Farmers and wildlife volunteers search meadows at dawn for fawns and ground nests before the mower goes in. One person walks to the field with the equipment, and needs a folding camera quadcopter with a thermal camera module that goes on and off by hand. The same aircraft is also sold without the module, so it must carry nothing that only the thermal camera needs. The thermal picture goes live to the 5.8 GHz monitors that users already own, and is also recorded. Take-off and landing are on a track or mown strip beside the field.

The maker builds consumer drones, with its own tool room and hand assembly. The aircraft can carry production tooling. The thermal module sells in far smaller numbers, so its main structure must not need large dedicated tools.

| Need | Target or limit |
|---|---|
| Volume | 50,000 aircraft a year; few with thermal |
| Take-off mass with thermal | 1,000 g at most |
| Hover time with thermal | 0.43 h (26 min) |
| Supply, to suit existing chargers | 11.4 V nominal, 110 W in hover |
| Folded, thermal off, propellers on | 320 x 150 x 80 mm at most |
| Air speed, wind included | 15 m/s |
| Thermal detail | 300 mm animal covers 6 pixels from 30 m |
| Thermal running time | 1 h |
| Aim of both cameras | level to straight down |
| Daylight picture steady | with the aircraft leaning 30° |
| Position hold, hands off | with and without thermal |
| Standing with thermal | on a 10° slope |
| Weather | 0 to 40 °C, dew, no rain |
| Service | micro USB plug, body 10.6 x 8.5 mm; micro SD card |

**Design reasoning**

**1. Loads from one battery and one payload**

I plan on 912 g with the thermal module, of which the module is about 122 g. Each rotor then lifts 0.912 x 9.81 / 4 = 2.2 N. Hovering for 0.43 h at 110 W takes 47 Wh. At the motors' speed limit (9,000 rpm against an estimated 5,500 in hover) one rotor pulls 2.2 x (9,000/5,500)² = 6 N, which is the load case for arms and hinges.

**2. Rotor size against hover power**

The propellers are 213 mm across. Ideal hover power is 11.3 W each, or 45 W in all. At an overall efficiency of 45 % that is 100 W, which leaves 10 W for the electronics. Propellers of 150 mm would need 213/150 times as much, 142 W, and miss the limit. Front and rear rotors stand 219 mm apart, so 6 mm remain between the discs.

**3. Folding long arms beside a short body**

The arms are 126 mm long in front and 123 mm at the rear, but their hinges are only 103.5 mm apart. I considered three ways to fold them:

- End to end: each arm gets about 50 mm, which at the same angles brings the rotors to 150 mm apart. Decision 2 rules that out.
- Side by side: this adds a 25 mm motor cup on each side and makes the folded width about 180 mm.
- One above the other: the front roots start 13.3 mm above the soles and the rear ones 32.3 mm. The front arms swing aft under the rear arms, with about 0.4 mm at the closest place.

I take the third. The front blades then trail behind the tail.

**4. Arms that stay open without a lock**

At 15 m/s, drag on arm and motor gives about 0.04 N m at the hinge. Peak motor reaction adds 0.075, so the hinge must hold 0.115 N m.

A friction hinge that holds this much resists the whole swing and can stop anywhere. I use two face cams and a spring in the arm's root. The 1.1 mm wire gives about 14 N/mm, and 2.5 mm of squeeze gives 36 N. The flank falls 0.08 mm a degree where the arm rests, so the cams hold 36 x 4.6 = 165 N mm before friction. Near the crest the flank falls only 0.02 mm a degree, which keeps the swing light.

The arm's upper and lower journals are about 15 mm apart and take the rotor's lift as a couple of 6 x 126 / 15 = 50 N.

**5. Torque and force at each axis**

| Axis | Needed | Given |
|---|---|---|
| Rotor | 25 W x 0.75 / 576 rad/s = 0.033 N m in hover; 0.09 at 9,000 rpm | 0.045 rated, 0.075 peak, enough for about 8,300 rpm and 5 N of lift |
| Arm fold | 0.115 N m | 0.165 from the cams |
| Gimbal, each axis | 30 g at 3 mm off balance: 0.9 mN m | 6 rated, 12 peak |
| Thermal tilt | 28 g at 12 mm: 3.3 mN m, five times that in a jolt | rubber friction washers, estimated at 70 mN m |

A 3 g blade pulls about 135 N on its pin at 9,000 rpm. The 3 mm pin is held at both ends: 135 / 14.1 = 10 MPa in shear.

**6. Battery, boards and cooling in one hull**

Three 4.5 Ah cells give 11.4 V and 51 Wh. The mission uses 92 % of that, so a smaller cell would leave next to no reserve. The pack drops in from above onto ten blades. Two latches hold it, each hooking 1 mm under a catch and swinging 1.6 mm clear. Above the cells 3.6 mm are left for swelling.

The driver board hangs under the bay. The main board lies below it, against a finned aluminium belly plate that carries heat out through thermal pads. The compass sits in the nose, about 140 mm from the pack's contacts, away from their magnetic field.

**7. A steady daylight camera**

A fixed camera would tilt with the aircraft, so three direct-drive motors carry it. Stops allow 35° of roll each way, and pitch from 35° above level to 125° down. The gimbal hangs on four dampers under the nose.

**8. A thermal camera the aircraft doesn't know about**

A built-in core or a powered socket would burden every aircraft sold without it. The module therefore has its own 9 V block, switch, recorder and 5.8 GHz transmitter, whose reach at 25 mW is to be tested.

With 12 µm pixels and a 9.3 mm lens, a pixel covers 39 mm at 30 m, so 300 mm spans 7.7 pixels. A 4.3 mm lens would give 3.6. The block's 5.85 Wh runs the 3.6 W load for 1.6 h, before converter losses.

Two clips hook 1.2 mm over the belly plate's rim, through four small notches in the hull's edge, and teeth on the side frames stand in its grooves.

**9. Landing with a camera underneath**

Longer legs would have to fold with the arms. Instead the aircraft stands on the module's two side frames, 80 mm long. They are only 54 mm across, and on them alone a bump of about 17 mm under one side would tip it. Four tabs of the bottom plate, 12 mm wide, therefore run out through the frames, each to an 8 mm high foot, and make the stance 120 mm across. With the whole weight on one foot, its tab bends at 8.9 x 29.5 / 8 = 33 MPa, about a third of the laminate's strength. A landing on one foot at three times the weight could break it, so that load must be worked out and the tab thickened to suit. The thermal lens clears the ground by 5.9 mm at its lowest. Mown stubble stands taller and can strike it: frames and feet must be made higher, or the buyer asked to use a mat.

**Making**

- Hull, nose cover and rear cap: moulded PC-ABS, with walls of about 1.3 mm, draft, and coved inside corners. The pack's housing is the flame-retardant grade.
- Arms, covers, legs and propellers: moulded PA6-GF30. Each arm is a channel open below, so its core draws straight out; a cover is then welded on.
- Belly plate, motor bases and bells, yokes and camera case: die-cast A380. Bearing seats are machined afterwards.
- Hinge cams: metal injection moulded 420 stainless steel, hardened, because the helical flanks slide under load.
- Module plates: routed phenolic laminate, 2 and 1.5 mm thick. They need no mould, and their slots have corners of 0.8 mm radius or more, for the cutter. Only the small clips and the camera's cradle are moulded.

**Bought**

Cells, motor kits, 683 bearings, gimbal motors with encoders, dampers, camera modules, video and radio modules, 9 V block, recorder, transmitter, antennas and screws.

**Leads**

Three 1.2 mm wires run through each arm. They pass the hinge pin on the inner side of the fold, where they are longest with the arm open, so folding only slackens them. Apart from the yaw motor's own, the gimbal's strands run through 3.4 mm hollow shafts.

**Assembly and service**

1. Build each motor, screw it into its arm, lay the wires and weld the cover. Load spring and cams and set the hollow rivet.
2. Slide the arms into their forks and screw in the pins.
3. Fit the driver board and solder the motor wires.
4. Fit the gimbal, compass, nose cover and rear cap.
5. Fit the main board, plug the leads into its open underside, solder on the lamps' wires, and close the belly with four screws.
6. Drop in the pack, clip on the module and twist on the propellers.

Pack, module and propellers come off by hand. A damaged arm is replaced whole, because its cover is welded and its wires are soldered.

**Check against the brief**

- Volume: not shown. The aircraft's parts are tooled and the module's plates need no moulds, but assembly time and tool output for 50,000 a year have to be worked out.
- Mass: met, 912 g of 1,000 g.
- Hover time: to be tested. At 110 W only 8 % is left in reserve, which cold or aged cells can use up; larger cells may be needed.
- Supply: 11.4 V met by three 3.8 V cells; 110 W to be tested. The estimate has no margin, so a higher reading calls for more efficient propellers.
- Folded size: met, 283 x 132 x 71 mm of 320 x 150 x 80 mm. The front blades stick out unprotected behind the tail and need a sleeve, which isn't in the model yet.
- Air speed: to be tested. The hinge has 0.05 N m to spare, but side force on the rotors isn't included, and 0.4 N of it uses that up. It must be worked out and the hinge spring matched to it.
- Thermal detail: met, 7.7 pixels for 6.
- Thermal running time: met by calculation, 1.6 h for the 1 h needed, before converter losses.
- Aim: met by both cameras in hover; the thermal one turns from 0 to 90° down, is set by hand before take-off and leans with the aircraft.
- Steady picture: to be tested. The stops leave room for a 30° lean, with 35° in roll and 35° beyond both ends of the pitch range.
- Position hold: to be tested. The module covers the ranger and the flow camera, so with it on the aircraft holds its place by satellite. If it drifts too far, the module must be rearranged to give both sensors a clear view.
- Slope: met by estimate. With the mass centre 80 mm up, 10° shifts it 14 mm. The nearest edge of the stance, at the frames' front ends, lies about 34 mm ahead of it. Rough ground remains a weakness: a bump of about 30 mm under the frames still tips the aircraft, and its turning blades can cut anyone close by. The module needs longer frames, and the controller must stop the rotors in a tip; neither is drawn or shown so far. Before its release the module must then be proven by landings on a rutted track.
- Weather: to be tested. Motors and belly are open to air, and the module hinders the belly's cooling. The boards need a coating against dew, and their heat at 40 °C a calculation.
- Service: to be tested with plug and card. The port's recess takes the plug's body, but leaves a wall only 0.5 to 0.6 mm thick at its rear end; the pack's catch must move aft to make room for a thicker one. USB socket and card slot are still to be modelled.

Four of the pack's ten blades carry each pole, and at 7 A a blade they bear 28 A. The controller must limit the pack to 24 A, so that the four motors can't all draw their 8 A peak at once.

design.py (build123d, millimetres) builds the pieces and their assembly, and ends with product, the parts list, where each made piece names the folder of its shop programs. Its other words: bodies: what moves as one, the first standing still; joins: how the copies of a body hold; joints: a tree, each at 0 in the pose drawn; stops: copies that meet at the end of a range; followers: pushed along until they touch; springs: their two ends; cables: drawn only; order: each copy with the way it comes from, and how far; show: about six seconds of the product at work; yearly: how many are made in a year; spec: the ratings, loads, sizes and flows of such a product; drives: what moves each axis; tools: tool points with their payload; balances: it walks, flies, swims or balances. Part 1 of 4:

FILE: design.py
"""Folding camera quadcopter with a thermal module under its belly. x runs aft, y to starboard; heights count from the soles of the feet."""

import math
from functools import cache

from build123d import *


SIDES = (-1, 1)  # port, starboard
WALL = 1.3
DRAFT, CAST_DRAFT = 0.75, 4
SHUT_OFF = 4  # the lean of edges along which the halves of a mould shut on each other
COVE, RIB_ROOT = 0.7, 0.5  # inside corners of the mouldings, about half a wall, and the roots of their ribs
LIFT = 50  # soles above the floor: the module hangs below them

# Axes, starboard side
FRONT_PIVOT, FRONT_ROTOR = (-55, 40), (-109.5, 154)
REAR_PIVOT, REAR_ROTOR = (48.5, 40), (109.5, 146.5)
YAW_X, ROLL_Z, PITCH_X = -90, 18, -98
TILT_X, TILT_Z = -23.5, -11
CAMERA_DOWN, THERMAL_DOWN = 63, 45
ROTOR_ANGLES = (-17, 25, 26, -34.5)  # front port, front starboard, rear port, rear starboard
BLADE_ANGLES = ((-13.5, -2), (1.5, -11.5), (1, 15.5), (-1, 0))
ROTOR_HANDS = (-1, 1, 1, -1)  # 1 turns counter-clockwise, seen from above

# Hull
NOSE_X, TAIL_X, WAIST, TAIL_HALF = -115, 81.5, 31, 26.5
BELLY_SEAM, SPLIT, NOSE_SEAM, CAP_SEAM, TOP = 10.5, 30, 44, 53, 58
TOP_HALF = 24
BAY_FRONT, BAY_REAR, BAY_FLOOR, BAY_HALF = -58, 40, 25.7, 29.6
DECK = BAY_FLOOR - WALL  # underside of the bay's floor
TAIL_PLAN = [(60.5, WAIST, 2), (63.5, TAIL_HALF, 2), (TAIL_X, TAIL_HALF, 8)]
CHEEK_HALF, CHEEK_X = 34.5, -87
NOSE_PLAN = [(NOSE_X - 2, 44), (-96.5, 44), (-89, 35, 4), (-85.5, 27.1, 4), (-67, 27.1, 5), (-61, 31.9, 2), (BAY_FRONT - 0.2, 31.9)]
NOSE_DRAFT, NOSE_EDGE = 2, 0.9
# x, half width, height of the shoulder, half width and height of the crown, radii at shoulder and crown
CROWN_ROWS = [(NOSE_X, 36.4, 47.2, 31.3, 50.2, 5, 9), (-110, 38.8, 47.6, 31, 51.7, 5, 12), (-103, 40.2, 48, 30, 53.2, 5, 16), (-96, 40.7, 48.4, 28.8, 54.4, 5, 20),
              (-88, 39.6, 49.2, 27.4, 55.5, 5, 20), (-78, 36.2, 50.5, 25.8, 56.6, 4, 14), (-68, 32.8, 52, 24.6, 57.4, 2.6, 7), (BAY_FRONT, 30.9, CAP_SEAM, TOP_HALF, TOP, 2, 5)]
LOBE_ROWS = [(NOSE_X, 36.4, 39.2, 31.8, 35.2, 7.5, 6), (-110, 38.8, 38.8, 33.6, 34.7, 7.5, 7), (-103, 40.2, 38.5, 34.8, 34.3, 7.5, 7), (-96, 40.7, 38.4, 35.2, 34.2, 7.5, 7), (-88, 39.6, 38.4, 34.4, 34.2, 7.5, 7),
             (-84, 38.4, 38.4, 33.4, 34.2, 7.5, 7)]
ARCH = [(26.5, 33), (21, 42, 2.5)]  # the view of the daylight camera, across the nose
WELL_FRONT, WELL_REAR, WELL_HALF, WELL_ROOF, CHEEK_INSIDE = -108.5, -66, 23.3, 47.5, 30.1
WELL_BACK = [(-71.3, 17.3, 1), (WELL_REAR, 11.5, 1)]
WELL_PLAN = [(WELL_FRONT, WELL_HALF, 7), (WELL_BACK[0][0], WELL_HALF, 1), *WELL_BACK]
CAVITY_FRONT, HARNESS_X = -63.5, -61.5
SKIRT_FOOT = 29.3
SKIRT = [(-46, NOSE_SEAM, 2.5), (-40, SKIRT_FOOT, 2.5), (17, SKIRT_FOOT, 2.5), (23, NOSE_SEAM, 2.5)]  # the pack's flank reaches down into the hull's side
FRONT_LUG = [(-71.5, 29), (-69.5, 48.7, 6), (-49.5, 48.7, 8), (-44.5, 29)]
FRONT_LUG_TOP = [(-65.6, 29), (-64.4, 48.4, 5), (-49.8, 48.4, 7.7), (-44.8, 29)]
REAR_LUG = [(40.2, 29), (40.7, 48.2, 7), (56.3, 48.2, 6), (59.7, 29)]
NOSE_SCREW, NOSE_SEAT, CAP_SCREW, CAP_SEAT = (-103, 36), 39.7, (75.5, 19.5), 54.8
BELLY_SCREWS = [(-60, 26.8), (74.7, 21.7)]
STACK_SCREWS = [(-8, 22), (26, 22)]
MAIN_BOARD_SCREW = (-50, 20)
CONTACT_X, CONTACT_PITCH, CONTACTS = 34.5, 2.5, 10
PORT_X, PORT_LENGTH, PORT_Z = -27.5, 31, (13, 16.9)  # service port, starboard
DOOR_SEAT, DOOR_LAP, DOOR_TOP, TETHER, TETHER_HOLE = 29.5, 1.2, 20.6, (-14, 18.8), 1.7  # the door's rebate takes the 10.6 x 8.5 body of a micro USB plug
TAIL_LIGHT_HALF, TAIL_LIGHT_Z = 13, (14.5, 19)

# Folding hinge: heights from the underside of the arm's root
FRONT_ROOT, REAR_ROOT, ROOT_HEIGHT, BARREL = 13.3, 32.3, 17.8, 13
SHIM, LUG_LOWER, LUG_UPPER = 0.3, 2.5, 3.6
FORK = ROOT_HEIGHT + 0.2
HINGE_PIN, PIN_HEAD, PIN_HEAD_HEIGHT, PIN_NECK, PIN_RELIEF = 2.5, 5, 1.2, 1.5, 0.5
CAM_BORE, CAM, CAM_KEY, CAM_KEY_REACH, CAM_TONGUE = 9.2, 8.8, 2, 5, 5.2
CAM_KEY_BACK, CAM_KEY_HEIGHT = 4.1, 3  # the keys stand up beside the fixed cam's teeth
# The cams' teeth have helical flanks: height, half the crest's angle, the angle from crest to crest with the arm open, and the ring that bears
CAM_TOOTH, CAM_CREST, CAM_REST, CAM_RING = 2.3, 1.5, 58, (2.4, 3.7)
# A flank falls gently from the crest and steeply where the arm rests: the fall a degree of each stretch, and the angles between which they blend
CAM_LEADS, CAM_KNEE = (0.02, 0.08), (22.5, 27.5)
KNEE_FALL = CAM_LEADS[0] * (sum(CAM_KNEE) / 2 - CAM_CREST)
CAM_TRAVEL = 2 * KNEE_FALL + CAM_LEADS[1] * (CAM_REST - sum(CAM_KNEE))
SPRING_FLOOR, CAM_VALLEY, SLIDER_DISC = 4.8, 16.8, 1
SLIDER_FOOT = CAM_VALLEY - 2 * CAM_TOOTH + CAM_TRAVEL - SLIDER_DISC
RIVET, RIVET_BORE, RIVET_HEAD, RIVET_FLARE, THRUST_SHIM, COLLAR = 3.2, 2.56, 5, 4.2, 0.25, 5  # a hollow rivet keeps spring and cams shut in the arm
WIRE_WAY, MOTOR_WIRE, LAMP_WIRE, COAX = (1.1, 3.8), 1.2, 0.6, 0.8
# Where the leads pass the pin: how far toward the inner side of the fold, and how high. They are longest with the arm open, so folding only slackens them
MOTOR_LANES, LAMP_LANES, COAX_LANE = [(3.15, 1.8), (4.4, 1.8), (3.15, 3.1)], [(4.95, 2.7), (4.65, 3.45)], (4.2, 2.85)

# Arms. Rows: distance from the hinge, half widths on the leading and the trailing side, underside, top
ARM_HALF, ARM_WALL, ARM_FLOOR, ARM_EDGE = 5.3, 1.2, 1.1, 1.7
FRONT_ARM, REAR_ARM = math.dist(FRONT_PIVOT, FRONT_ROTOR), math.dist(REAR_PIVOT, REAR_ROTOR)
FRONT_ROWS = [(0, ARM_HALF, ARM_HALF, FRONT_ROOT, 31), (12, ARM_HALF, ARM_HALF, FRONT_ROOT, 31), (15, ARM_HALF, ARM_HALF, 13.4, 31.9), (87, 5.2, 5.2, 16.2, 31), (91, 5.2, 5.2, 16.2, 28.6),
              (96, 5.2, 5.2, 16.2, 28.6), (99, 5.2, 6.8, 16.2, 28.6), (FRONT_ARM - 9, 5.2, 6.8, 16.2, 28.6)]
REAR_ROWS = [(0, ARM_HALF, ARM_HALF, REAR_ROOT, 50), (12, ARM_HALF, ARM_HALF, REAR_ROOT, 50), (16, ARM_HALF, ARM_HALF, REAR_ROOT, 52), (85, 5.4, 5.4, REAR_ROOT, 50), (89, 5.5, 5.5, 35.5, 49.8),
             (103, 6, 6, 35.5, 49), (108, 6.8, 6.8, 35.5, 48.5), (REAR_ARM - 12.4, 7.4, 7.4, 35.5, 44), (REAR_ARM - 9, 8.4, 8.4, 35.5, 44)]
CUP, CUP_RIM, CUP_DEPTH, CUP_FLOOR = 25.2, 4.7, 4, 1.5  # heights from the motor's seat
FRONT_SEAT, REAR_SEAT, FRONT_SKIRT = 33, 39.5, 25.2
LEG_SCREW, LEG_CAP, LEG_LEAN = 8.3, 1.3, 5.4
ARM_LIGHT_X, ARM_LIGHT_LENGTH, ARM_LIGHT_HEIGHT, LENS_DEPTH = 106, 10, 4, 2.1
DASH_X, DASH = 101, (4.5, 1, 0.3)  # a groove on top of the arms whose rotors turn clockwise

# Rotor motor: heights from its seat
MOTOR_CIRCLE, MOTOR_BASE, MOTOR_FLANGE, MOTOR_TUBE, MOTOR_TUBE_TOP = 14, 20, 3, 9.4, 13
SHAFT, SHAFT_TOP, BEARING, BEARING_WIDTH, BEARING_LEVELS = 3, 29, 7, 3, (0, 10)  # 683 bearings
STATOR, STATOR_Z, SLOTS, POLES = 19, (6, 13), 12, 14
BELL, RING_BORE, RING_Z, BELL_TOP, BELL_PLATE = 24, 22.4, (5, 15.3), 20.3, 1.5
HOOK_RADII, HOOK_TWIST, HOOK_ANGLES = (5.6, 7), 40, (90, 210, 330)
HOOK_FEET = {1: (3, 8.1), -1: (2, 9)}  # width and reach of the hooks' feet for each hand: neither passes the other's window

# Propeller: heights from the top of the bell
BLADE_PIN_X, BLADE_PIN, HUB_Z, BLADE_Z, PLATE_Z = 9, 3, (1.2, 3.4), (3.5, 8.3), (8.4, 11)
BLADE_PITCH, BLADE_SWING = 84, (120, 119.4)  # how far a blade swings toward its trailing and its leading edge
# distance from the pin, leading edge, trailing edge, thickness
BLADE_ROWS = [(1, 3, 3, 4.2), (6, 4.2, 4.2, 3.6), (11, 5.6, 6.2, 2.7), (16, 7, 9.3, 2.1), (21, 8.3, 11.2, 1.9), (26, 9.1, 12.3, 1.8), (31, 9.3, 12.4, 1.7), (41, 9.1, 11.3, 1.6), (51, 8.9, 10, 1.5), (61, 8.6, 8.4, 1.4),
              (71, 8.4, 6.7, 1.3), (81, 8.1, 5, 1.2), (87, 7.9, 4.1, 1.15)]
BLADE_TIP = [(91, 6.5, 3.7, 1.1), (94.5, 3.9, 3.3, 1.05), (97.5, 0.2, 2.6, 1)]

# Flight battery
PACK_FRONT, PACK_REAR, PACK_FOOT = BAY_FRONT + 0.2, BAY_REAR - 0.2, BAY_FLOOR
CELL, CELL_X = (86, 46, 7.6), -12.4  # 3.6 are left above the stack, for cells that swell by a tenth
THERMISTOR, THERMISTOR_AT = (4, 3.6, 0.5, 0.5), (CELL_X, 18.5, PACK_FOOT + WALL + 3 * CELL[2])  # on the top cell, beside the board
LATCH_X, LATCH_Z, LATCH_HALF, LATCH_BACK, CATCH_Z = -8, 36.5, 9, 24.4, 28
LATCH_PIVOT, TRUNNION, LATCH_SWING, CATCH_PLAY = (27.4, 48.5), 1.6, 4.3, 0.6  # the latch swings on two trunnions above its button
LATCH_WEB = LATCH_HALF - 0.6  # half of the web that carries the trunnions up to the well's walls
LATCH_BUTTON = [(-9, 3.5, 0.8), (-6, -3.5, 0.8), (6, -3.5, 0.8), (9, 3.5, 0.8)]
KEY_X, KEY_SIZE, GAUGE_X, GAUGE_HOLE = -33.5, (18, 8.5), (-18, -12, -6, 0), 2

# Belly plate
FIN_TIP, FIN_PITCH, FIN, BELLY_FLOOR, BELLY_FRONT, BLOCK_X = 5.5, 4.8, 1.1, 9.2, -64.5, (3, 38)
SONAR_X, FLOW_X = -37, -4
FEET, FOOT, FOOT_SEAT = [(-50.5, 25.5), (53.7, 25.5)], (12.5, 6.6), 6.3
OUTER_LANE = (-42.5, BLOCK_X[0], 22.15, 27.35)  # the groove in which the module's side frames are set

# Boards: underside and thickness
MAIN_Z, MAIN_T, MAIN_X, MAIN_HALF = 12.5, 1, (-56, 31), 27.7
DRIVER_Z, DRIVER_T, DRIVER_X, DRIVER_HALF = 20.5, 1.2, (-46, 40), 26
PACK_BOARD_Z, PACK_BOARD_X, PACK_BOARD_HALF, THIN_BOARD = 53.4, (-46, 38), 16, 0.8
GNSS_Z, GNSS_X, GNSS_HALF, PATCH_X, PATCH_FEED, GNSS_SCREW = 51.7, (42.5, 71), 21, 56.5, 2, (56.5, 17.5)
LIGHT_BOARD, LAMP_LOW, LAMP_PADS = (14, 7), 2, [(-5.2, 1.9), (5.2, 1.9)]
# The compass lies in the port lobe of the nose, 140 from the pack's leads
COMPASS_AT, COMPASS_BOARD, COMPASS_PEGS, PEG, COMPASS_PADS = (-103.5, -29, 41), (17, 7), [(-6.3, 0), (3.6, -1.3)], 1.4, [(6.9, 1.5 * k - 2.25) for k in range(4)]
# Where leads meet the boards
CHANNEL_X, PHASE_PITCH, PHASE_Y = (-28.5, 9), 8.5, 23.6  # the middle of the front and the rear motor's three pads
# The main board's sockets all lie on its underside, and are plugged before the belly plate goes on
LINK_SOCKET, LINK_INLET, GNSS_SOCKET, COAX_SOCKET, GYRO_TAIL = (-7, -10), (27.6, -10), (27.6, 8.5), (-21, 16.8), (-2, 6)
GIMBAL_SOCKET, CAMERA_SOCKET, COMPASS_SOCKET = (-47, 3.6), (12.5, 15.2), (-47, -9.3)
ARM_LIGHT_PADS, TAIL_LIGHT_PADS, SATELLITE_SOCKET = [(-53.6, 14.6), (-53.6, 12)], [(28.8, -1.3), (28.8, 1.3)], (65, -10)
CELL_PADS, PACK_PADS, GAUGE_PADS = [(32.3, -12.8), (31.2, -1.3), (31.2, 1.3), (32.3, 12.8)], [(CONTACT_X, -6.6), (CONTACT_X, 6.6)], [(CONTACT_X, -1.25), (CONTACT_X, 1.25)]
THERMISTOR_PADS = [(3, 14.3), (5.5, 14.3)]

# Gimbal
GIMBAL_MOTOR, GIMBAL_MOTOR_LENGTH, GIMBAL_BOLT, GIMBAL_HOLE, GIMBAL_WALL, GIMBAL_GAP = 16, 7.5, 4, 1.8, 1.8, 0.3
YAW_FACE, ROLL_FACE, PITCH_FACE = 38.5, -79.8, 7  # the faces of the three rotors
YAW_STOP, ROLL_STOP, PITCH_STOPS = 20, 35, (-35, 125)  # the camera points from level to straight down, with 35 more each way for the aircraft's lean
DRUM, DRUM_Y, LENS_Y, SNOUT, SNOUT_REACH = 22, (-15.5, 6.3), -4.5, 15, 15.5
FRONT_DAMPER, REAR_DAMPER = (-100.5, 18), (-77, 17)  # x and y; x and z
DAMPER, DAMPER_NECK, DAMPER_LENGTH, EAR = 7.4, 3.6, 7, 1.2
BASE_Z, BASE_LEG_Y = WELL_ROOF - DAMPER_LENGTH - EAR, 19.8

# Thermal module
LAMINATE, THIN_LAMINATE = 2, 1.5
FRAME_Y, FRAME_X, FRAME_TOP, PLATE_FOOT, PLATE_FRONT = 25, (-43.5, 36.5), 5.2, -42, -10
FRAME_FOOT, FRAME_TOOTH = -LIFT, (6, 2)  # the aircraft stands on the two side frames, whose teeth stand in the belly's grooves
STACK_X, STACK, STACK_HOLE = 10.2, 30.5, 2.7  # the 30.5 mm pattern of racing drone boards
CLIP_X, CLIP, CLIP_FOOT, CLIP_NOTCH, CLIP_HOOK = (-8.3, 33), 2, -6, -2, 1.2
PLATE_TABS, TAB, OUTRIGGER = (-1, 24), 12, 56.5  # the bottom plate's tabs run out through the side frames, each to a foot
CHEEK_Y, CHEEK_POSTS, CROSS_BARS = 13.5, [(-37.8, -3), (-15.5, -3)], [(8.3, -16.5), (27.5, -16.5)]
CORE, THERMAL_LENS, THERMAL_REACH = 21, 24, 31
BLOCK_CELL, BLOCK_CELL_X, SNAP = (26.5, 48.5, 17.5), 16.5, (25, 13, 4.5)  # 6LR61 and its snap
SWITCH, SWITCH_AT, SWITCH_KNOB, SWITCH_TRAVEL, SWITCH_PITCH = (8.5, 3.7, 3.5), (-2.2, -13), 1.5, 2, 2.54  # SS-12D00, on the port frame
RECORDER_Z, SENDER_Z, STACK_BOARD = PLATE_FOOT + LAMINATE + 3, PLATE_FOOT + LAMINATE + 9.5, 1.5
AERIAL_X, AERIAL_Y, AERIAL = 91, 20.3, 24.5


# ---- Sketches and features. "axis" is the way a feature runs; its sketch lies in the other two axes.

def spot(u, v, w, axis):
    return Vector({"z": (u, v, w), "y": (u, w, v), "x": (w, u, v)}[axis])


def outline(points, w=0, axis="z"):
    """A sketch from corners (u, v) or (u, v, radius)."""
    corners = []
    for a, b, c in zip([points[-1], *points], points, [*points[1:], points[0]]):
        p, radius = spot(b[0], b[1], w, axis), b[2] if len(b) > 2 else 0
        back, on = ((spot(q[0], q[1], w, axis) - p).normalized() for q in (a, c))
        half = math.radians(back.get_angle(on)) / 2
        run = radius / math.tan(half)
        corners.append((p + back * run, p + (back + on).normalized() * (radius / math.sin(half) - radius), p + on * run) if radius else (p,))
    edges = []
    for corner, following in zip(corners, [*corners[1:], corners[0]]):
        if len(corner) == 3:
            edges.append(Edge.make_three_point_arc(*corner))
        if (following[0] - corner[-1]).length > 1e-5:
            edges.append(Edge.make_line(corner[-1], following[0]))
    return Face(Wire(edges))


def inset(points, gap, least=0.3):
    """The same outline, drawn in by gap; its round corners keep the least radius."""
    turn = math.copysign(1, sum(a[0] * b[1] - b[0] * a[1] for a, b in zip(points, [*points[1:], points[0]])))
    moved = []
    for a, b, c in zip([points[-1], *points], points, [*points[1:], points[0]]):
        n1, n2 = (Vector(p[1] - q[1], q[0] - p[0]).normalized() * turn for p, q in ((a, b), (b, c)))
        shift = (n1 + n2) * (gap / (1 + n1.dot(n2)))
        radius = max(b[2] - gap * math.copysign(1, n1.cross(n2).Z * turn), least) if len(b) > 2 and b[2] else 0
        moved.append((b[0] + shift.X, b[1] + shift.Y, radius))
    return moved


def flipped(points, side):
    return [(p[0], p[1] * side, *p[2:]) for p in points]


def leaning(height):
    """How far a shut-off stands back over that height."""
    return height * math.tan(math.radians(SHUT_OFF))


def whole(half):
    """A plan from its starboard half."""
    return [*half, *flipped(half, -1)[::-1]]


def across(half):
    """A cross section from its starboard half."""
    return [*half, *[(-p[0], *p[1:]) for p in half[::-1]]]


def both(*places):
    return [(x, y * side) for x, y in places for side in SIDES]


def rect(u0, u1, v0, v1, radius=0):
    return [(u0, v0, radius), (u1, v0, radius), (u1, v1, radius), (u0, v1, radius)]


def about(u, v, length, width, radius=0):
    return rect(u - length / 2, u + length / 2, v - width / 2, v + width / 2, radius)


def turned(points, angle, u=0, v=0):
    c, s = math.cos(math.radians(angle)), math.sin(math.radians(angle))
    return [(u + p[0] * c - p[1] * s, v + p[0] * s + p[1] * c, *p[2:]) for p in points]


def ring_of(radius, angles, u=0, v=0):
    return [turned([(radius, 0)], angle, u, v)[0] for angle in angles]


def prism(points, w0, w1, axis="z", draft=DRAFT):
    """An outline extruded from w0 to w1; it narrows on the way by the draft."""
    way, sketch = spot(0, 0, w1 - w0, axis), outline(points, w0, axis)
    if sketch.normal_at().dot(way) < 0:
        sketch = outline(points[::-1], w0, axis)
    return Solid.extrude_taper(sketch, way, draft) if draft else Solid.extrude(sketch, way)


def boss(points, w0, w1, axis="z", draft=DRAFT, sides=(1,), mode=Mode.ADD):
    """Adds a prism; with sides=SIDES, also its twin to port."""
    feature = prism(points, w0, w1, axis, draft)
    add([feature if side > 0 else feature.mirror(Plane.XZ) for side in sides], mode=mode)


def pocket(points, w0, w1, axis="z", draft=DRAFT, sides=(1,)):
    boss(points, w0, w1, axis, draft, sides, Mode.SUBTRACT)


def tub(points, w0, w1, axis="z", draft=DRAFT, radius=COVE):
    """A prism whose far edge is round: the room of a pocket with a coved floor."""
    room = prism(points, w0, w1, axis, draft)
    return room.fillet(radius, room.faces().sort_by(Axis((0, 0, 0), spot(0, 0, w1 - w0, axis)))[-1].edges())


def sharp(shape, inside):
    """The edges at which two faces meet in a sharp inside corner, or else in an outside one."""
    sides = {}
    for face in shape.faces():
        for edge in face.edges():
            sides.setdefault(edge, []).append(face.normal_at(edge @ 0.5))
    creases = [(edge, normals[0] - normals[-1]) for edge, normals in sides.items() if normals[0].get_angle(normals[-1]) > 30]
    return ShapeList(edge for edge, way in creases if shape.is_inside(edge @ 0.5 + way.normalized() * 0.02) == inside)


def coved(room, where, radius=COVE):
    """A room with those of its sharp edges rounded whose middles lie where they should."""
    return room.fillet(radius, [edge for edge in sharp(room, inside=False) if where(edge @ 0.5)])


def posts(places, d, w0, w1, axis="z", draft=DRAFT, mode=Mode.ADD):
    """Round bosses of diameter d at w0."""
    length, planes = abs(w1 - w0), [Plane(spot(u, v, w0, axis), z_dir=spot(0, 0, w1 - w0, axis)) for u, v in places]
    end = d / 2 - length * math.tan(math.radians(draft))
    add([Solid.make_cone(d / 2, end, length, plane) if draft else Solid.make_cylinder(d / 2, length, plane) for plane in planes], mode=mode)


def footed_posts(places, d, z0, z1, draft=DRAFT):
    """Round bosses of diameter d that stand with a cove on the face at z0."""
    toe, buried, end = d / 2 + COVE + 0.05, z0 - math.copysign(0.3, z1 - z0), d / 2 - abs(z1 - z0) * math.tan(math.radians(draft))
    post = Solid.revolve(outline([(0, buried), (toe, buried), (toe, z0), (d / 2, z0, COVE), (end, z1), (0, z1)], 0, "y"), 360, Axis.Z)
    add([Pos(x, y) * post for x, y in places])


def bores(places, d, w0, w1, axis="z", draft=0):
    posts(places, d, w0, w1, axis, draft, Mode.SUBTRACT)


def lathe(profile, mode=Mode.ADD):
    """Revolves a profile of (radius, z) about z."""
    revolve(outline(profile, 0, "y"), Axis.Z, mode=mode)


def hexagon(flats, u=0, v=0, angle=0):
    return ring_of(flats / math.sqrt(3), range(angle, angle + 360, 60), u, v)


CENTRE = [(0, 0)]
M2_CLEAR = 2.2
PILOT, SMALL_PILOT = 1.6, 1.35  # for the 2 and 1.7 mm screws that form their own thread


# ---- Hull and covers

def nose_skin(rows, wall=0):
    """The nose above or below its seam, a little past the seam; with wall, the room inside."""
    sections = []
    for x, half, shoulder, flat, top, r1, r2 in rows:
        up = math.copysign(1, top - NOSE_SEAM)
        lean = lambda z: half - (z - NOSE_SEAM) * up * math.tan(math.radians(NOSE_DRAFT))
        foot = NOSE_SEAM - up * (1 + 2 * wall)
        sections.append(outline(inset(across([(lean(foot), foot), (lean(shoulder), shoulder, r1), (flat, top, r2)]), wall), x, "x"))
    skin = Solid.make_loft([s.outer_wire() for s in sections])
    return skin if wall else skin.fillet(NOSE_EDGE, skin.faces().sort_by(Axis.X)[0].edges().sort_by(lambda e: up * e.center().Z)[1:])


def nose_plan(wall=0):
    return prism(inset(whole(NOSE_PLAN), wall), SPLIT, TOP + 2, draft=NOSE_DRAFT)


def arch(wall=0):
    return prism(inset(across(ARCH), -wall), NOSE_X - 3, WELL_FRONT + 8, "x", 0)


def well(wall=0):
    return tub(inset(whole(WELL_PLAN), -wall, 1.5), BELLY_SEAM - 1, WELL_ROOF + wall)


def lobe_room(wall=WALL):
    with BuildPart() as room:
        add(nose_skin(LOBE_ROWS, wall))
        add(prism(inset(whole([(NOSE_X - 3, 45), (-97.5, 45), (-90.6, 34.3, 3), (-88.2, 20)]), wall - WALL), NOSE_SEAM + 3, SPLIT), mode=Mode.INTERSECT)
        add([arch(wall), prism(inset(whole(WELL_PLAN), -wall), SPLIT, WELL_ROOF + 2)], mode=Mode.SUBTRACT)
    return room.part


@cache
def hull_nose():
    """The two lobes of the hammer nose, the neck behind them and the hood over the gimbal."""
    with BuildPart() as nose:
        add(nose_skin(LOBE_ROWS))
        boss(rect(CHEEK_X, BAY_FRONT - 0.4, -WAIST + 0.03, WAIST - 0.03), SPLIT, NOSE_SEAM + 1, draft=0.6)
        boss([(CHEEK_X, SPLIT), (CHEEK_X + 1, SPLIT), (CHEEK_X + 1, SPLIT + 5), (CHEEK_X - leaning(5), SPLIT + 5)], -CHEEK_HALF, CHEEK_HALF, "y", 0)  # the neck's front leans with the parting
        add(nose_plan(), mode=Mode.INTERSECT)
        split(bisect_by=Plane.XY.offset(NOSE_SEAM), keep=Keep.BOTTOM)
        add(coved(lobe_room(), lambda p: p.X > NOSE_X + 1 and p.Z < NOSE_SEAM + 2), mode=Mode.SUBTRACT)
        add(tub(inset(whole(WELL_PLAN), -0.85, 2.2), NOSE_SEAM - 1.5, WELL_ROOF + EAR, radius=COVE + EAR))
        add(arch(), mode=Mode.SUBTRACT)
        bores([(YAW_X, 0)], 23, WELL_ROOF - 1, WELL_ROOF + 3)
        bores(both(FRONT_DAMPER), DAMPER_NECK, WELL_ROOF - 1, WELL_ROOF + 3)
        add([nose_skin(LOBE_ROWS, WALL / 2) & Solid.make_cone(3.2, 3.1, 8, Plane((x, y, 33))) for x, y in both(NOSE_SCREW)])
        bores(both(NOSE_SCREW), 4, 33, NOSE_SEAT, draft=DRAFT)
        bores(both(NOSE_SCREW), 1.9, 39, 42)
        pegs = turned(COMPASS_PEGS, 0, *COMPASS_AT[:2])
        posts(pegs, PEG + 1.1, 35.3, COMPASS_AT[2])
        posts(pegs, PEG, COMPASS_AT[2], COMPASS_AT[2] + 1.4)
    return nose.part


def fold_of(front):
    """Pivot, root height, and the arm's heading when open and when folded, starboard."""
    (px, py), (rx, ry) = (FRONT_PIVOT, FRONT_ROTOR) if front else (REAR_PIVOT, REAR_ROTOR)
    return (px, py), FRONT_ROOT if front else REAR_ROOT, math.degrees(math.atan2(ry - py, rx - px)), 0 if front else 180


def fork_opening(front):
    """The gap between two lugs, seen from the side, at the pivot."""
    (px, py), root, *_ = fold_of(front)
    low, high = root - SHIM, root + FORK
    return [(px - 12, low), (px + 14, low), (px + 14, high), (px - 8, high)] if front else rect(px - 12, px + 6.8, low, high)


FORK_DRAFT, FORK_BACK, FORK_COVE = 0.5, WAIST + 0.2, 0.6


def fork(front):
    """The two lugs of a starboard hinge, with the stops of its arm."""
    (px, py), root, opened, _ = fold_of(front)
    top = root + FORK + LUG_UPPER
    with BuildPart() as lugs:
        if front:
            loft([outline(FRONT_LUG, BELLY_SEAM), outline(FRONT_LUG_TOP, top)], ruled=True)
        else:
            boss(REAR_LUG, root - SHIM - LUG_LOWER, top, draft=0.6)
        fillet(lugs.faces().sort_by(Axis.Z)[-1].edges().sort_by(Axis.Y)[1:], 1.2)
        rib = prism(about(px + (8.6 if front else -7.4), root + 8.9, 1.3, FORK + 1.4), WAIST - 1, py - ARM_HALF, "y")  # the folded arm lies against it
        gap = prism(inset(fork_opening(front), -10 * math.tan(math.radians(FORK_DRAFT))), py + 10, FORK_BACK, "y", FORK_DRAFT)
        add(coved(gap - rib, lambda p: p.Y < py + 9 and abs(p.Y - py + ARM_HALF) > 0.1, FORK_COVE), mode=Mode.SUBTRACT)
        add(rib)
        pocket(about(px, root + FORK, CAM_TONGUE + 0.2, 2.2), py + 10, py - 5, "y", 0)  # keys the fixed cam
        pocket([(px - CAM_TONGUE / 2, py + 4), (px + CAM_TONGUE / 2, py + 4), (px + CAM_TONGUE / 2 + 1.2, py + 10), (px - CAM_TONGUE / 2 - 1.2, py + 10)], root + FORK - 1, root + FORK + 1.1, draft=0)  # its lead-in
        if front:  # the open arm lies against a shoulder
            edge = turned([(4.4, ARM_HALF), (9.2, ARM_HALF)], opened, px, py)
            boss([*edge, (px - 12.5, edge[1][1] - 0.5), (px - 12.5, WAIST), (edge[0][0] + 0.1, WAIST)], root - SHIM - 0.5, root + 2.4, draft=0)
        flank = ARM_HALF if front else -ARM_HALF
        pocket(turned([(4, flank), (14, flank), (14, 0)], opened, px, py), root + 2.4 if front else root - SHIM, root + FORK, draft=0)
        bores([(px, py)], RIVET_BORE, root + FORK - 1, top)
        bores([(px, py)], PIN_HEAD + 0.4, top, top - PIN_HEAD_HEIGHT - 0.1)
        bores([(px, py)], 3, root - SHIM - LUG_LOWER - 1, root)
    return lugs.part


def wire_window(front):
    (px, _), root, *_ = fold_of(front)
    return rect(*((px + 1.5, px + 6) if front else (px - 5.7, px - 1.5)), root + WIRE_WAY[0] - 0.3, root + WIRE_WAY[1] + 0.3, 1)


SHOULDER_ROOMS = [[(-69.6, 25.6, 1.2), (-69.6, 18.2, 1.2), (-64.7, 12.9, 1.2), (-64.7, 24.9, 1), (-62.1, 25.8, 1.1), (-62.1, 29.2, 1.1), (-66.3, 25.6, 1)],
                  [(-70.6, 28, 1), (-66.9, 28, 1), (-66.9, 29.7, 1), (-70.6, 32, 1)]]  # they core out the front lugs' roots
NECK_ROOM = whole([(WELL_REAR + WALL, 12.2, 1.1), (-67.7, 16.2, 1.1), (-67.7, 24.1, 1.1), (-61.8, 29.1, 1.1), (BAY_FRONT - WALL, 29.1, 1.1)])
CATCH_SLOT = rect(LATCH_X - 5.4, LATCH_X + 5.4, 27.3, 28.85)
PORT_WINDOW = rect(PORT_X - PORT_LENGTH / 2, PORT_X + PORT_LENGTH / 2, *PORT_Z, 1.5)
DOOR_REBATE = [(PORT_X + (PORT_LENGTH / 2 + DOOR_LAP) * side, z, radius) for side, z, radius in ((-1, BELLY_SEAM - 1, 0), (1, BELLY_SEAM - 1, 0), (1, DOOR_TOP, 1.5), (-1, DOOR_TOP, 1.5))]
DOOR_WALL = DOOR_SEAT - 1.1  # the inside of the wall behind the door
DOOR_BACKING = [(DOOR_REBATE[0][0] - 2.3, WAIST - 2, 2), (DOOR_REBATE[0][0] - 0.5, DOOR_WALL, 2), (CATCH_SLOT[0][0] - 1.3, DOOR_WALL, 1), (CATCH_SLOT[0][0] - 0.4, WAIST - 2, 1)]  # it ends before the core for the catch
CAVITY = inset(whole([(CAVITY_FRONT - 2, WAIST, 3), *TAIL_PLAN]), 2, 1)
BOARD_ROOM, TAIL_ROOM = [CAVITY[0], *DOOR_BACKING, *CAVITY[1:]], inset(whole([(BAY_REAR - 0.2, WAIST, 3), *TAIL_PLAN]), 1.5, 1.1)
GATE_RELIEF = (6, 0.5)  # in the bay's floor, under the gate of the pack's tray
TAIL_WINDOW = rect(-TAIL_LIGHT_HALF, TAIL_LIGHT_HALF, *TAIL_LIGHT_Z, 2)
EYE_Y, EYE_HALF, EYE_Z = BASE_LEG_Y + EAR + DAMPER_LENGTH, 4, (REAR_DAMPER[1] - 3.8, REAR_DAMPER[1] + 8)


def tail_room():
    """Under the rear cap, round the bosses for its screws, which ribs tie to the wall."""
    with BuildPart() as room:
        boss(TAIL_ROOM, CAP_SEAM + 1, BAY_FLOOR, draft=0.6)
        bores(both(CAP_SCREW), 4.8, BAY_FLOOR - 0.5, CAP_SEAM - 0.5, draft=0.6)
        pocket(about(CAP_SCREW[0], CAP_SCREW[1] + 3.7, 1.4, 4.2), BAY_FLOOR - 0.5, CAP_SEAM - 0.5, draft=0.5, sides=SIDES)
    return coved(room.part, lambda p: p.Z < CAP_SEAM - 1, RIB_ROOT)


def board_room():
    """Under the deck, round the bosses for the belly's screws, which are joined to the wall."""
    with BuildPart() as room:
        boss(BOARD_ROOM, BELLY_SEAM, DECK, draft=0.6)
        for (x, y), (front, rear) in zip(BELLY_SCREWS, ((6, 2.3), (2.3, 2.3))):
            pocket([(x - front, y - 2.3, 2.2), (x + rear, y - 2.3, 2.2), (x + rear, y + 6), (x - front, y + 6)], DECK + 0.5, BELLY_SEAM - 1, sides=SIDES)
    return coved(room.part, lambda p: p.Z > BELLY_SEAM + 1)


@cache
def make_hull():
    dx, dz = REAR_DAMPER
    with BuildPart() as hull:
        boss(whole([(CHEEK_X, CHEEK_HALF), (-70, CHEEK_HALF), (-67.5, WAIST), *TAIL_PLAN]), SPLIT, BELLY_SEAM, draft=2)
        boss(whole([(BAY_FRONT - WALL, WAIST), *TAIL_PLAN]), SPLIT, CAP_SEAM, draft=0.6)
        pocket([(-62, NOSE_SEAM), *SKIRT, (BAY_REAR, NOSE_SEAM), (BAY_REAR + 0.2, TOP), (-62, TOP)], -40, 40, "y", 0)
        pocket([(CHEEK_X - 1, SPLIT + 2), (-79, BELLY_SEAM - 1), (CHEEK_X - 1, BELLY_SEAM - 1)], -40, 40, "y", 0)
        add([piece for lugs in (fork(True), fork(False)) for piece in (lugs, lugs.mirror(Plane.XZ))])
        # Battery bay, the room behind it, and the room for the boards below
        add([tub(rect(BAY_FRONT, BAY_REAR, -BAY_HALF, BAY_HALF, 3), NOSE_SEAM + 0.01, BAY_FLOOR, draft=0.6), tail_room(), board_room()], mode=Mode.SUBTRACT)
        posts([(CELL_X, 0)], GATE_RELIEF[0] + 2.5, DECK, DECK - 0.3, draft=65)
        bores([(CELL_X, 0)], GATE_RELIEF[0], BAY_FLOOR, BAY_FLOOR - GATE_RELIEF[1], draft=65)
        pocket(rect(42.5, 69, -23, 23, 1.5), BAY_FLOOR + 1, DECK - 1, draft=0)
        pocket(about(CONTACT_X, 0, 5.4, 28.4, 1), BAY_FLOOR + 1, DECK - 1, draft=0)
        boss(rect(LATCH_X - 7, LATCH_X + 7, 27.7, 30), BAY_FLOOR - 0.5, SKIRT_FOOT, sides=SIDES)  # catches for the pack's latches
        pocket(CATCH_SLOT, DECK - 1, CATCH_Z, sides=SIDES)
        # The cheeks of the gimbal well, with seats for the rear dampers' eyes and room for their heads
        pocket(whole([(CHEEK_X - 2, CHEEK_INSIDE), (-72, CHEEK_INSIDE, 1), (-72, WELL_HALF - 1)]), BELLY_SEAM - 1, SPLIT - WALL)
        boss(rect(dx - EYE_HALF - 0.2, -71.5, EYE_Y + EAR, CHEEK_INSIDE + 1), SPLIT - 1, EYE_Z[0], draft=0.5, sides=SIDES)
        boss(rect(dx - EYE_HALF - 0.2, -71.5, EYE_Y, EYE_Y + EAR + 0.3), SPLIT - 1, EYE_Z[1], sides=SIDES)
        pocket(rect(dx - 3, dx + 3, EYE_Y, EYE_Y + EAR + 1.4), 9, dz + 2.9, sides=SIDES)
        # Screw bosses
        footed_posts(both(*STACK_SCREWS), 6.6, DECK, DRIVER_Z + DRIVER_T)
        footed_posts(both(MAIN_BOARD_SCREW), 4.4, DECK, MAIN_Z + MAIN_T)
        bores(both(*STACK_SCREWS), 4.4, BAY_FLOOR + 1, BAY_FLOOR - 1.8)
        bores(both(*STACK_SCREWS), M2_CLEAR, BAY_FLOOR, DRIVER_Z)
        bores(both(MAIN_BOARD_SCREW), PILOT + 0.08, MAIN_Z, DECK - 1, draft=0.6)
        bores(both(*BELLY_SCREWS), PILOT + 0.08, BELLY_SEAM - 1, DECK - 1, draft=0.6)
        bores(both(CAP_SCREW), PILOT + 0.08, CAP_SEAM, CAP_SEAT - 12, draft=0.6)
        # Wires of the arms, service port and tail light
        for front in (True, False):
            pocket(wire_window(front), FORK_BACK + 1, 27, "y", sides=SIDES)
        pocket(DOOR_REBATE, WAIST + 1, DOOR_SEAT, "y", 0)
        pocket(PORT_WINDOW, WAIST + 1, 27, "y", 0)
        bores([TETHER], TETHER_HOLE, WAIST, 27, "y")
        for x in CLIP_X:  # notches for the module's hooks
            pocket(about(x, WAIST - 1, CLIP + 0.8, 3), BELLY_SEAM - 0.1, BELLY_SEAM + 2, sides=SIDES)
        pocket(TAIL_WINDOW, TAIL_X + 1, TAIL_X - 4, "x", 0)
        # Nose, gimbal well, and the shaft for the leads of gimbal and compass
        add(hull_nose())
        add(well(), mode=Mode.SUBTRACT)
        add(tub(NECK_ROOM, NOSE_SEAM + 1, BAY_FLOOR), mode=Mode.SUBTRACT)
        pocket(rect(HARNESS_X - 1.5, HARNESS_X + 1.5, -7, 7, 1), BAY_FLOOR + 1, DECK - 1, draft=0)
        add([tub(flipped(room, side), top + 1, BELLY_SEAM + 1.5, draft=0.6, radius=RIB_ROOT) for room, top in zip(SHOULDER_ROOMS, (NOSE_SEAM, SPLIT)) for side in SIDES], mode=Mode.SUBTRACT)
    return hull.part


def make_damper_eye():
    """A closed eye for a rear damper, bonded into the cheek: the hull's own mould can't draw it."""
    with BuildPart() as eye:
        boss(rect(-EYE_HALF, EYE_HALF, *(z - REAR_DAMPER[1] for z in EYE_Z), 1), 0, EAR, draft=0)
        bores(CENTRE, DAMPER_NECK, 0, EAR)
    return eye.part


def nose_room(wall=WALL):
    with BuildPart() as room:
        add(nose_skin(CROWN_ROWS, wall))
        add(prism(inset(whole([(NOSE_X - 5, 44), *NOSE_PLAN[1:5], (NOSE_PLAN[-1][0], 34.1, 3.1)]), wall), SPLIT, TOP, draft=NOSE_DRAFT), mode=Mode.INTERSECT)
    return room.part


@cache
def make_nose_cover():
    with BuildPart() as cover:
        add(nose_skin(CROWN_ROWS))
        add(nose_plan(), mode=Mode.INTERSECT)
        split(bisect_by=Plane.XY.offset(NOSE_SEAM), keep=Keep.TOP)
        add(coved(nose_room(), lambda p: p.Z > NOSE_SEAM and p.X > NOSE_X + 1), mode=Mode.SUBTRACT)
        add([nose_skin(CROWN_ROWS, WALL / 2) & Solid.make_cone(1.9, 2.05, 12, Plane((x, y, 41))) for x, y in both(NOSE_SCREW)])
        posts(both(NOSE_SCREW), 3.9, NOSE_SEAM + 0.5, 41)
        bores(both(NOSE_SCREW), SMALL_PILOT, 40, 46.6)
    return cover.part


@cache
def make_nose_strip():
    with BuildPart() as strip:
        for rows, keep in ((CROWN_ROWS, Keep.TOP), (LOBE_ROWS, Keep.BOTTOM)):
            x, *section = rows[0]
            add(split(nose_skin([rows[0], (x + 1.5, *section)], WALL + 0.03), Plane.XY.offset(NOSE_SEAM), keep, mode=Mode.PRIVATE))
        add(arch(WALL + 0.03), mode=Mode.SUBTRACT)
    return strip.part


CAP_FOOT = inset(whole([(BAY_REAR - 0.25, WAIST), *TAIL_PLAN]), 0.25)
CAP_CROWN = whole([(BAY_REAR + 0.1, TOP_HALF), (60, TOP_HALF - 0.6, 2), (63.5, 22.6, 2), (78.6, 21.8, 6)])
CAP_NOTCH = rect(BAY_REAR - 1, REAR_LUG[-1][0] + 0.1, REAR_LUG[-1][1] - 0.1, WAIST + 1)
BUMP, BUMP_HEIGHT = [(BAY_REAR + 0.1, 16.3), (73, 16.3, 7)], 3.2


@cache
def make_rear_cap():
    with BuildPart() as cap:
        skin = loft([outline(CAP_FOOT, CAP_SEAM), outline(CAP_CROWN, TOP)], ruled=True)
        loft([outline(whole(BUMP), TOP), outline(whole([(BAY_REAR + 0.2, 14.6), (71, 14.6, 6)]), TOP + BUMP_HEIGHT)], ruled=True)
        fillet(cap.faces().sort_by(Axis.Z)[-1].edges().sort_by(Axis.X)[1:], 1.5)
        fillet(sharp(cap.part, inside=True), COVE)
        room = loft([outline(inset(CAP_FOOT, 1.6, 1), CAP_SEAM), outline(inset(CAP_CROWN, 1.6, 4), TOP - WALL)], ruled=True, mode=Mode.PRIVATE)
        add(room.fillet(COVE, {*room.faces().sort_by(Axis.Z)[-1].edges(), *room.faces().sort_by(Axis.X)[0].edges().sort_by(Axis.Z)[1:]}), mode=Mode.SUBTRACT)
        add(tub(about(PATCH_X - 0.5, 0, 28, 27.2, 4), TOP - WALL - 1, TOP + BUMP_HEIGHT - WALL, draft=3), mode=Mode.SUBTRACT)
        pocket(CAP_NOTCH, CAP_SEAM - 1, CAP_SEAM + 1, draft=0, sides=SIDES)
        footed_posts(both(CAP_SCREW), 6, TOP - WALL, CAP_SEAM + 1)
        add(skin + prism(inset(whole(BUMP), -1), TOP, TOP + BUMP_HEIGHT, draft=0), mode=Mode.INTERSECT)
        posts(both(CAP_SCREW), 5.9, CAP_SEAM + 1, CAP_SEAM - 0.5)
        bores(both(CAP_SCREW), 4.2, TOP + 1, CAP_SEAT, draft=DRAFT)
        bores(both(CAP_SCREW), M2_CLEAR, TOP, CAP_SEAM - 1)
        footed_posts(both(GNSS_SCREW), 3.8, TOP - WALL, GNSS_Z + THIN_BOARD)
        bores(both(GNSS_SCREW), SMALL_PILOT, GNSS_Z, TOP - 0.8)
    return cap.part


def hull_flank(z):
    """How far the lower hull's side stands in from the waist at height z."""
    return (SPLIT - z) * math.tan(math.radians(2))


DOOR_BARBS, BARB_LENGTH, TETHER_LENGTH = (DOOR_WALL - 0.05, WAIST - 2.1), 0.65, 9  # the faces of the front and the rear barb


def make_port_door():
    """Its flange lies in the rebate, its plug in the window; open, it hangs on its tether."""
    with BuildPart() as door:
        face, (x0, *_), (x1, *_) = WAIST - hull_flank(PORT_Z[0]), *DOOR_REBATE[:2]
        boss(inset(rect(x0, x1, BELLY_SEAM, DOOR_TOP, 1.5), 0.15), DOOR_SEAT, face, "y", 0)
        boss(inset(PORT_WINDOW, 0.03), DOOR_SEAT, DOOR_BARBS[0], "y", 0)
        for side, barb in zip(SIDES, DOOR_BARBS):  # a barb at each end, behind the wall
            end, tip = PORT_X + PORT_LENGTH / 2 * side, barb - BARB_LENGTH
            boss([(end - 1.5 * side, barb), (end + 0.3 * side, barb), (end - 0.3 * side, tip), (end - 1.5 * side, tip)], PORT_Z[0] + 1, PORT_Z[1] - 1, draft=0)
        posts([TETHER], TETHER_HOLE - 0.3, DOOR_SEAT, DOOR_SEAT - TETHER_LENGTH, "y", 0)
        posts([TETHER], TETHER_HOLE + 0.6, DOOR_SEAT - TETHER_LENGTH, DOOR_SEAT - TETHER_LENGTH - 1.5, "y", 20)
        pocket(about(x0, sum(PORT_Z) / 2, 1.8, 4, 0.5), face + 1, DOOR_SEAT - 0.01, "y", 0)  # for a fingernail
    return door.part


def wire_seal(front):
    """Fills the window round an arm's wires, and takes their pull and bending off the solder."""
    (px, _), root, *_ = fold_of(front)
    with BuildPart() as seal:
        boss(wire_window(front), -0.65, 0.65, "y", 0)
        leads = [*((lane, MOTOR_WIRE) for lane in MOTOR_LANES), *((lane, LAMP_WIRE) for lane in LAMP_LANES), (COAX_LANE, COAX)][:6 if front else 3]
        for (beside, above), d in leads:
            bores([(px + (beside if front else -beside), root + above)], d + 0.25, -1, 1, "y")
        pocket([(px + (beside if front else -beside), root + above) for beside, above in (*MOTOR_LANES[:2], *LAMP_LANES * front, MOTOR_LANES[2])], -1, 1, "y", 0)
    return seal.part


def make_tail_lens():
    with BuildPart() as lens:
        face = TAIL_X - hull_flank(TAIL_LIGHT_Z[0])
        boss(inset(TAIL_WINDOW, 0.03), face, face - LENS_DEPTH, "x", 0)
        pocket(about(0, sum(TAIL_LIGHT_Z) / 2, 4.4, 2, 0.4), face - LENS_DEPTH, face - LENS_DEPTH + 1, "x", 0)
    return lens.part


def belly_recess():
    """The room for the main board's underside, deeper under the processor."""
    return [prism(rect(-56, BLOCK_X[1] - 1, -28.2, 28.2, 1.5), BELLY_SEAM, BELLY_FLOOR, draft=CAST_DRAFT),
            prism(rect(BLOCK_X[0] + 1.5, BLOCK_X[1] - 1.3, -15.5, 15.5, 1.5), BELLY_FLOOR, FIN_TIP + 2.2, draft=CAST_DRAFT)]

@cache
def make_belly_plate():
    plan = whole([(BELLY_FRONT, WAIST, 3), *TAIL_PLAN])
    channel, cast = FIN_PITCH - FIN, CAST_DRAFT
    lane = lambda k, x0, x1: rect(x0, x1, k * FIN_PITCH - channel / 2, k * FIN_PITCH + channel / 2, 0.8)
    with BuildPart() as plate:
        boss(plan, BELLY_SEAM, FIN_TIP, draft=cast)
        fillet(plate.faces().sort_by(Axis.Z)[0].edges(), 1.4)
        add(belly_recess(), mode=Mode.SUBTRACT)
        bores(both(*BELLY_SCREWS), 4.6, FIN_TIP, BELLY_SEAM - 2, draft=cast)
        bores(both(*BELLY_SCREWS), 2.6, BELLY_SEAM - 2.5, BELLY_SEAM + 1, draft=2)
        for seat in (rect(BELLY_FRONT - 1, OUTER_LANE[0] - 1.2, OUTER_LANE[2] - 0.2, WAIST + 2, 1), rect(BLOCK_X[1] + 1, TAIL_X + 2, OUTER_LANE[2] - 0.2, WAIST + 2, 1)):  # the corners are recessed
            pocket(seat, FIN_TIP - 0.01, FOOT_SEAT, draft=cast, sides=SIDES)
        for x, y in FEET:
            pocket(about(x, y, FOOT[0] - 3.5, FOOT[1] - 3.4, 1.2), FOOT_SEAT, FOOT_SEAT + 1.7, draft=cast, sides=SIDES)
        deep, shallow = BELLY_FLOOR - 1.2, FIN_TIP + 0.8
        grooves = []
        for k in range(-3, 4):
            grooves += [(lane(k, -59, -45.5 if abs(k) < 2 else BLOCK_X[0]), deep), (lane(k, BLOCK_X[1] + 1, TAIL_X + 3), BELLY_FLOOR)]
            grooves += [(lane(k, BLOCK_X[0] + 1.2 if abs(k) > 1 else -21, BLOCK_X[1] - 0.2), shallow)]
        for side in SIDES:
            grooves += [(lane(4 * side, -58, 51), deep), (flipped(rect(*OUTER_LANE, 0.5), side), deep), (lane(5 * side, BLOCK_X[0] + 1.2, BLOCK_X[1] - 0.2), shallow)]
            grooves += [(rect(OUTER_LANE[0], BLOCK_X[1] - 0.2, 28.3 * side, 29.3 * side, 0.4), FIN_TIP + 0.5)]
        add([prism(groove, FIN_TIP, floor, draft=cast) for groove, floor in grooves], mode=Mode.SUBTRACT)
        posts([(FLOW_X, 0)], 9, shallow, FIN_TIP, draft=cast)  # a ring round the flow camera
        boss(whole([(-24, 6.9), (-21, 6.9), (-18.6, 2, 8)]), shallow, FIN_TIP, draft=cast)  # the round end of the ranger's pad
        bores([(SONAR_X, 0)], 11.2, FIN_TIP, BELLY_SEAM, draft=cast)
        bores([(FLOW_X, 0)], 5.2, FIN_TIP, BELLY_SEAM, draft=cast)
        # Air slots at the nose end, behind the raised block and at the tail
        slots = [(k, x) for k in range(-3, 4) for x in (-58.5, BLOCK_X[1] + 1.5, 75.8) if abs(k) < 3 or x < 0]
        add([prism(about(x + 1.5, k * FIN_PITCH, 3, channel - 0.8, 0.6), FIN_TIP + 2, BELLY_SEAM + 1, draft=2) for k, x in slots], mode=Mode.SUBTRACT)
    return plate.part


def make_foot():
    with BuildPart() as foot:
        boss(about(0, 0, *FOOT, 2), FOOT_SEAT, 0, draft=5)
        fillet(foot.faces().sort_by(Axis.Z)[0].edges(), 0.8)
        boss(about(0, 0, FOOT[0] - 3.5, FOOT[1] - 3.4, 1.2), FOOT_SEAT, FOOT_SEAT + 1.5, draft=4)
    return foot.part


# ---- Arms: the hinge at the origin, x toward the motor. Drawn for starboard, where -y of the front arm and +y of the rear one face the hull when folded.

def arm_loft(rows, kind):
    """The arm's "skin", the "room" inside it, or its "cover"."""
    sections = []
    for x, lead, trail, foot, top in rows:
        rim, lean = foot + ARM_FLOOR, (top - foot) * math.tan(math.radians(DRAFT))
        corners = {"skin": [(lead, rim), (lead - lean, top, ARM_EDGE), (lean - trail, top, ARM_EDGE), (-trail, rim)],
                   "room": [(lead - ARM_WALL, foot), (lead - ARM_WALL - lean, top - WALL, 0.6), (lean + ARM_WALL - trail, top - WALL, 0.6), (ARM_WALL - trail, foot)],
                   "cover": [(lead, rim), (lead - 0.05, foot, 0.9), (0.05 - trail, foot, 0.9), (-trail, rim)]}[kind]
        sections.append(outline(corners, x, "x").outer_wire())
    return Solid.make_loft(sections, ruled=True)


def cam_heading(front):
    """The crests of the sliding cam, from the arm's axis; those of the fixed cam point to the sides."""
    return 90 + (CAM_REST if front else -CAM_REST) - fold_of(front)[2]


# The rear arm's channel opens into the cup, and its cover butts on the cup's floor, on one leaning plane
REAR_END, REAR_RIM = REAR_ROWS[-1][0], REAR_ROWS[-1][3] + ARM_FLOOR
PAST_REAR_COVER = [(REAR_END + leaning(ARM_FLOOR), REAR_RIM - ARM_FLOOR), (REAR_END + 40, REAR_RIM - ARM_FLOOR), (REAR_END + 40, REAR_RIM + 20), (REAR_END - leaning(20), REAR_RIM + 20)]


def arm_room(front):
    """The channel for the wires, open below. It stops short of the cam's tube, and runs on under it."""
    rows, root = (FRONT_ROWS, FRONT_ROOT) if front else (REAR_ROWS, REAR_ROOT)
    x, lead, trail, foot, top = rows[-1]
    last = [(x + 0.5, lead, trail, foot, top)] if front else [(*rows[-2][:4], REAR_SEAT + 3.8), (x + 0.1, lead, trail, foot, REAR_SEAT + 3.8)]
    with BuildPart() as room:
        add(arm_loft([(BARREL / 2, *rows[0][1:]), *rows[1:-1 if front else -2], *last], "room"))
        pocket([(0, root), (BARREL / 2, root), (BARREL / 2 + 0.3, root + 21), (0, root + 21)], -9, 9, "y", 0)
        boss(rect(0, BARREL / 2 + 1, 1.25 - ARM_HALF, ARM_HALF - 1.25), root, root + WIRE_WAY[1])
        posts(CENTRE, BARREL - 2.3, root, root + WIRE_WAY[1])
        # The notch where the wires leave, wide enough for the whole fold
        notch = [(0, 0), *ring_of(9, [a * (-1 if front else 1) for a in (64, 110, 160, 200, 238)])]
        boss(inset(notch, -leaning(WIRE_WAY[1] - ARM_FLOOR)), root + ARM_FLOOR, root + WIRE_WAY[1], draft=SHUT_OFF)
        if not front:
            pocket(PAST_REAR_COVER, -10, 10, "y", 0)
    return room.part


ARM_LIGHT_Z = FRONT_ROWS[-1][3] + ARM_FLOOR
LENS_CORNERS = [(ARM_LIGHT_LENGTH / 2 + leaning(ARM_LIGHT_HEIGHT / 2 - z), z, 1) for z in (0, ARM_LIGHT_HEIGHT)]
LIGHT_WINDOW = turned(across([(ARM_LIGHT_LENGTH / 2 + leaning(ARM_LIGHT_HEIGHT / 2 + 2), -2), LENS_CORNERS[1]]), 0, ARM_LIGHT_X, ARM_LIGHT_Z)


def arm(front, dash):
    rows, root, length, seat = (FRONT_ROWS, FRONT_ROOT, FRONT_ARM, FRONT_SEAT) if front else (REAR_ROWS, REAR_ROOT, REAR_ARM, REAR_SEAT)
    motor, screws, floor = [(length, 0)], ring_of(MOTOR_CIRCLE / 2, (0, 120, 240), length), seat - CUP_DEPTH
    with BuildPart() as part:
        add(arm_loft(rows, "skin"))
        posts(CENTRE, BARREL, root + ARM_FLOOR, root + ROOT_HEIGHT)
        posts(motor, CUP, FRONT_SKIRT if front else floor, seat + CUP_RIM)
        bores(motor, CUP - 2 * ARM_WALL - 0.3, seat + CUP_RIM + 5, floor + CUP_FLOOR, draft=DRAFT)
        posts(screws, 6.6, floor + 0.5, seat)
        if front:
            pocket(rect(length - 9.25, length - 5, -8, 8), rows[-1][3], FRONT_SKIRT)  # the leg closes the channel
            add(Solid.make_cone(CUP / 2 - ARM_WALL, CUP / 2 - ARM_WALL - 0.05, floor - FRONT_SKIRT, Plane((length, 0, FRONT_SKIRT))) & prism(rect(length - 9.25, length + 15, -15, 15), rows[-1][3], floor), mode=Mode.SUBTRACT)
            posts(both((length, LEG_SCREW)), 4, floor + 0.5, seat - 0.2)
            bores(both((length, LEG_SCREW)), SMALL_PILOT, floor - 1, seat)
            pocket(rect(length - 10.7, length - 7, -3, 3, 0.8), FRONT_SKIRT, floor + CUP_FLOOR + 1, draft=0)  # motor wires
            pocket(LIGHT_WINDOW, -8, -5, "y", 0)
        else:
            pocket([(length - 14, floor), PAST_REAR_COVER[0], (REAR_END, REAR_RIM), (length - 14, REAR_RIM)], -10, 10, "y", 0)
        add(arm_room(front), mode=Mode.SUBTRACT)
        bores(screws, 4.6, floor - 0.01, seat - 1.5, draft=DRAFT)
        bores(screws, M2_CLEAR, floor, seat + 1)
        # The cam's tube, with two keyways. Its mouth runs on the fixed cam, and the collar below on the rivet
        posts(CENTRE, COLLAR, root + WIRE_WAY[1] + 0.2, root + ARM_FLOOR)
        bores(CENTRE, CAM_BORE, root + ROOT_HEIGHT + 0.1, root + SPRING_FLOOR, draft=0.6)
        pocket(turned(about(0, 0, CAM_KEY + 0.35, 2 * CAM_KEY_REACH + 0.4), cam_heading(front)), root + ROOT_HEIGHT + 1, root + SLIDER_FOOT - CAM_TRAVEL - 0.6)
        bores(CENTRE, RIVET + 0.1, root, root + SPRING_FLOOR + 1)
        if dash:
            top = next(a[4] + (b[4] - a[4]) * (DASH_X - a[0]) / (b[0] - a[0]) for a, b in zip(rows, rows[1:]) if a[0] <= DASH_X < b[0])
            pocket(about(DASH_X, 0, *DASH[:2], 0.45), top + 0.5, top - DASH[2], draft=0)
    return part.part


def arm_cover(front):
    rows, root = (FRONT_ROWS, FRONT_ROOT) if front else (REAR_ROWS, REAR_ROOT)
    with BuildPart() as cover:
        add(arm_loft(rows, "cover"))
        posts(CENTRE, BARREL, root + ARM_FLOOR, root, draft=0.6)
        (x0, *_, foot0, _), (x1, *_, foot1, _) = rows[2:4]
        boss([(x0 + 2, foot0 + 0.6), (x1 - 2, foot1 + 0.5), (x1 - 2.1, foot1 + 2.1), (x0 + 2.1, foot0 + 2.2)], 3, 3.9, "y", 0, SIDES)  # lips that set it in the channel
        bores(CENTRE, RIVET + 0.1, root - 1, root + 2)
        bores(CENTRE, RIVET_HEAD + 0.8, root - 1, root + THRUST_SHIM)
    return cover.part


@cache
def make_front_arm_starboard():
    return arm(True, dash=False)


@cache
def make_rear_arm_starboard():
    return arm(False, dash=True)


@cache
def make_front_arm_cover_starboard():
    return arm_cover(True)


def make_rear_arm_cover():
    return arm_cover(False)


def to_port(piece):
    with BuildPart() as part:
        add(piece)
        mirror(about=Plane.XZ, mode=Mode.REPLACE)
    return part.part


def make_front_arm_port():
    return to_port(arm(True, dash=True))


def make_rear_arm_port():
    return to_port(arm(False, dash=False))


def make_front_arm_cover_port():
    return to_port(make_front_arm_cover_starboard())


LEG_TOP, LEG_SOLE = rect(-8.9, 11.3, -5.3, 5.3, 1.5), rect(-7, 2.5, -3.2, 3.2, 1.2)
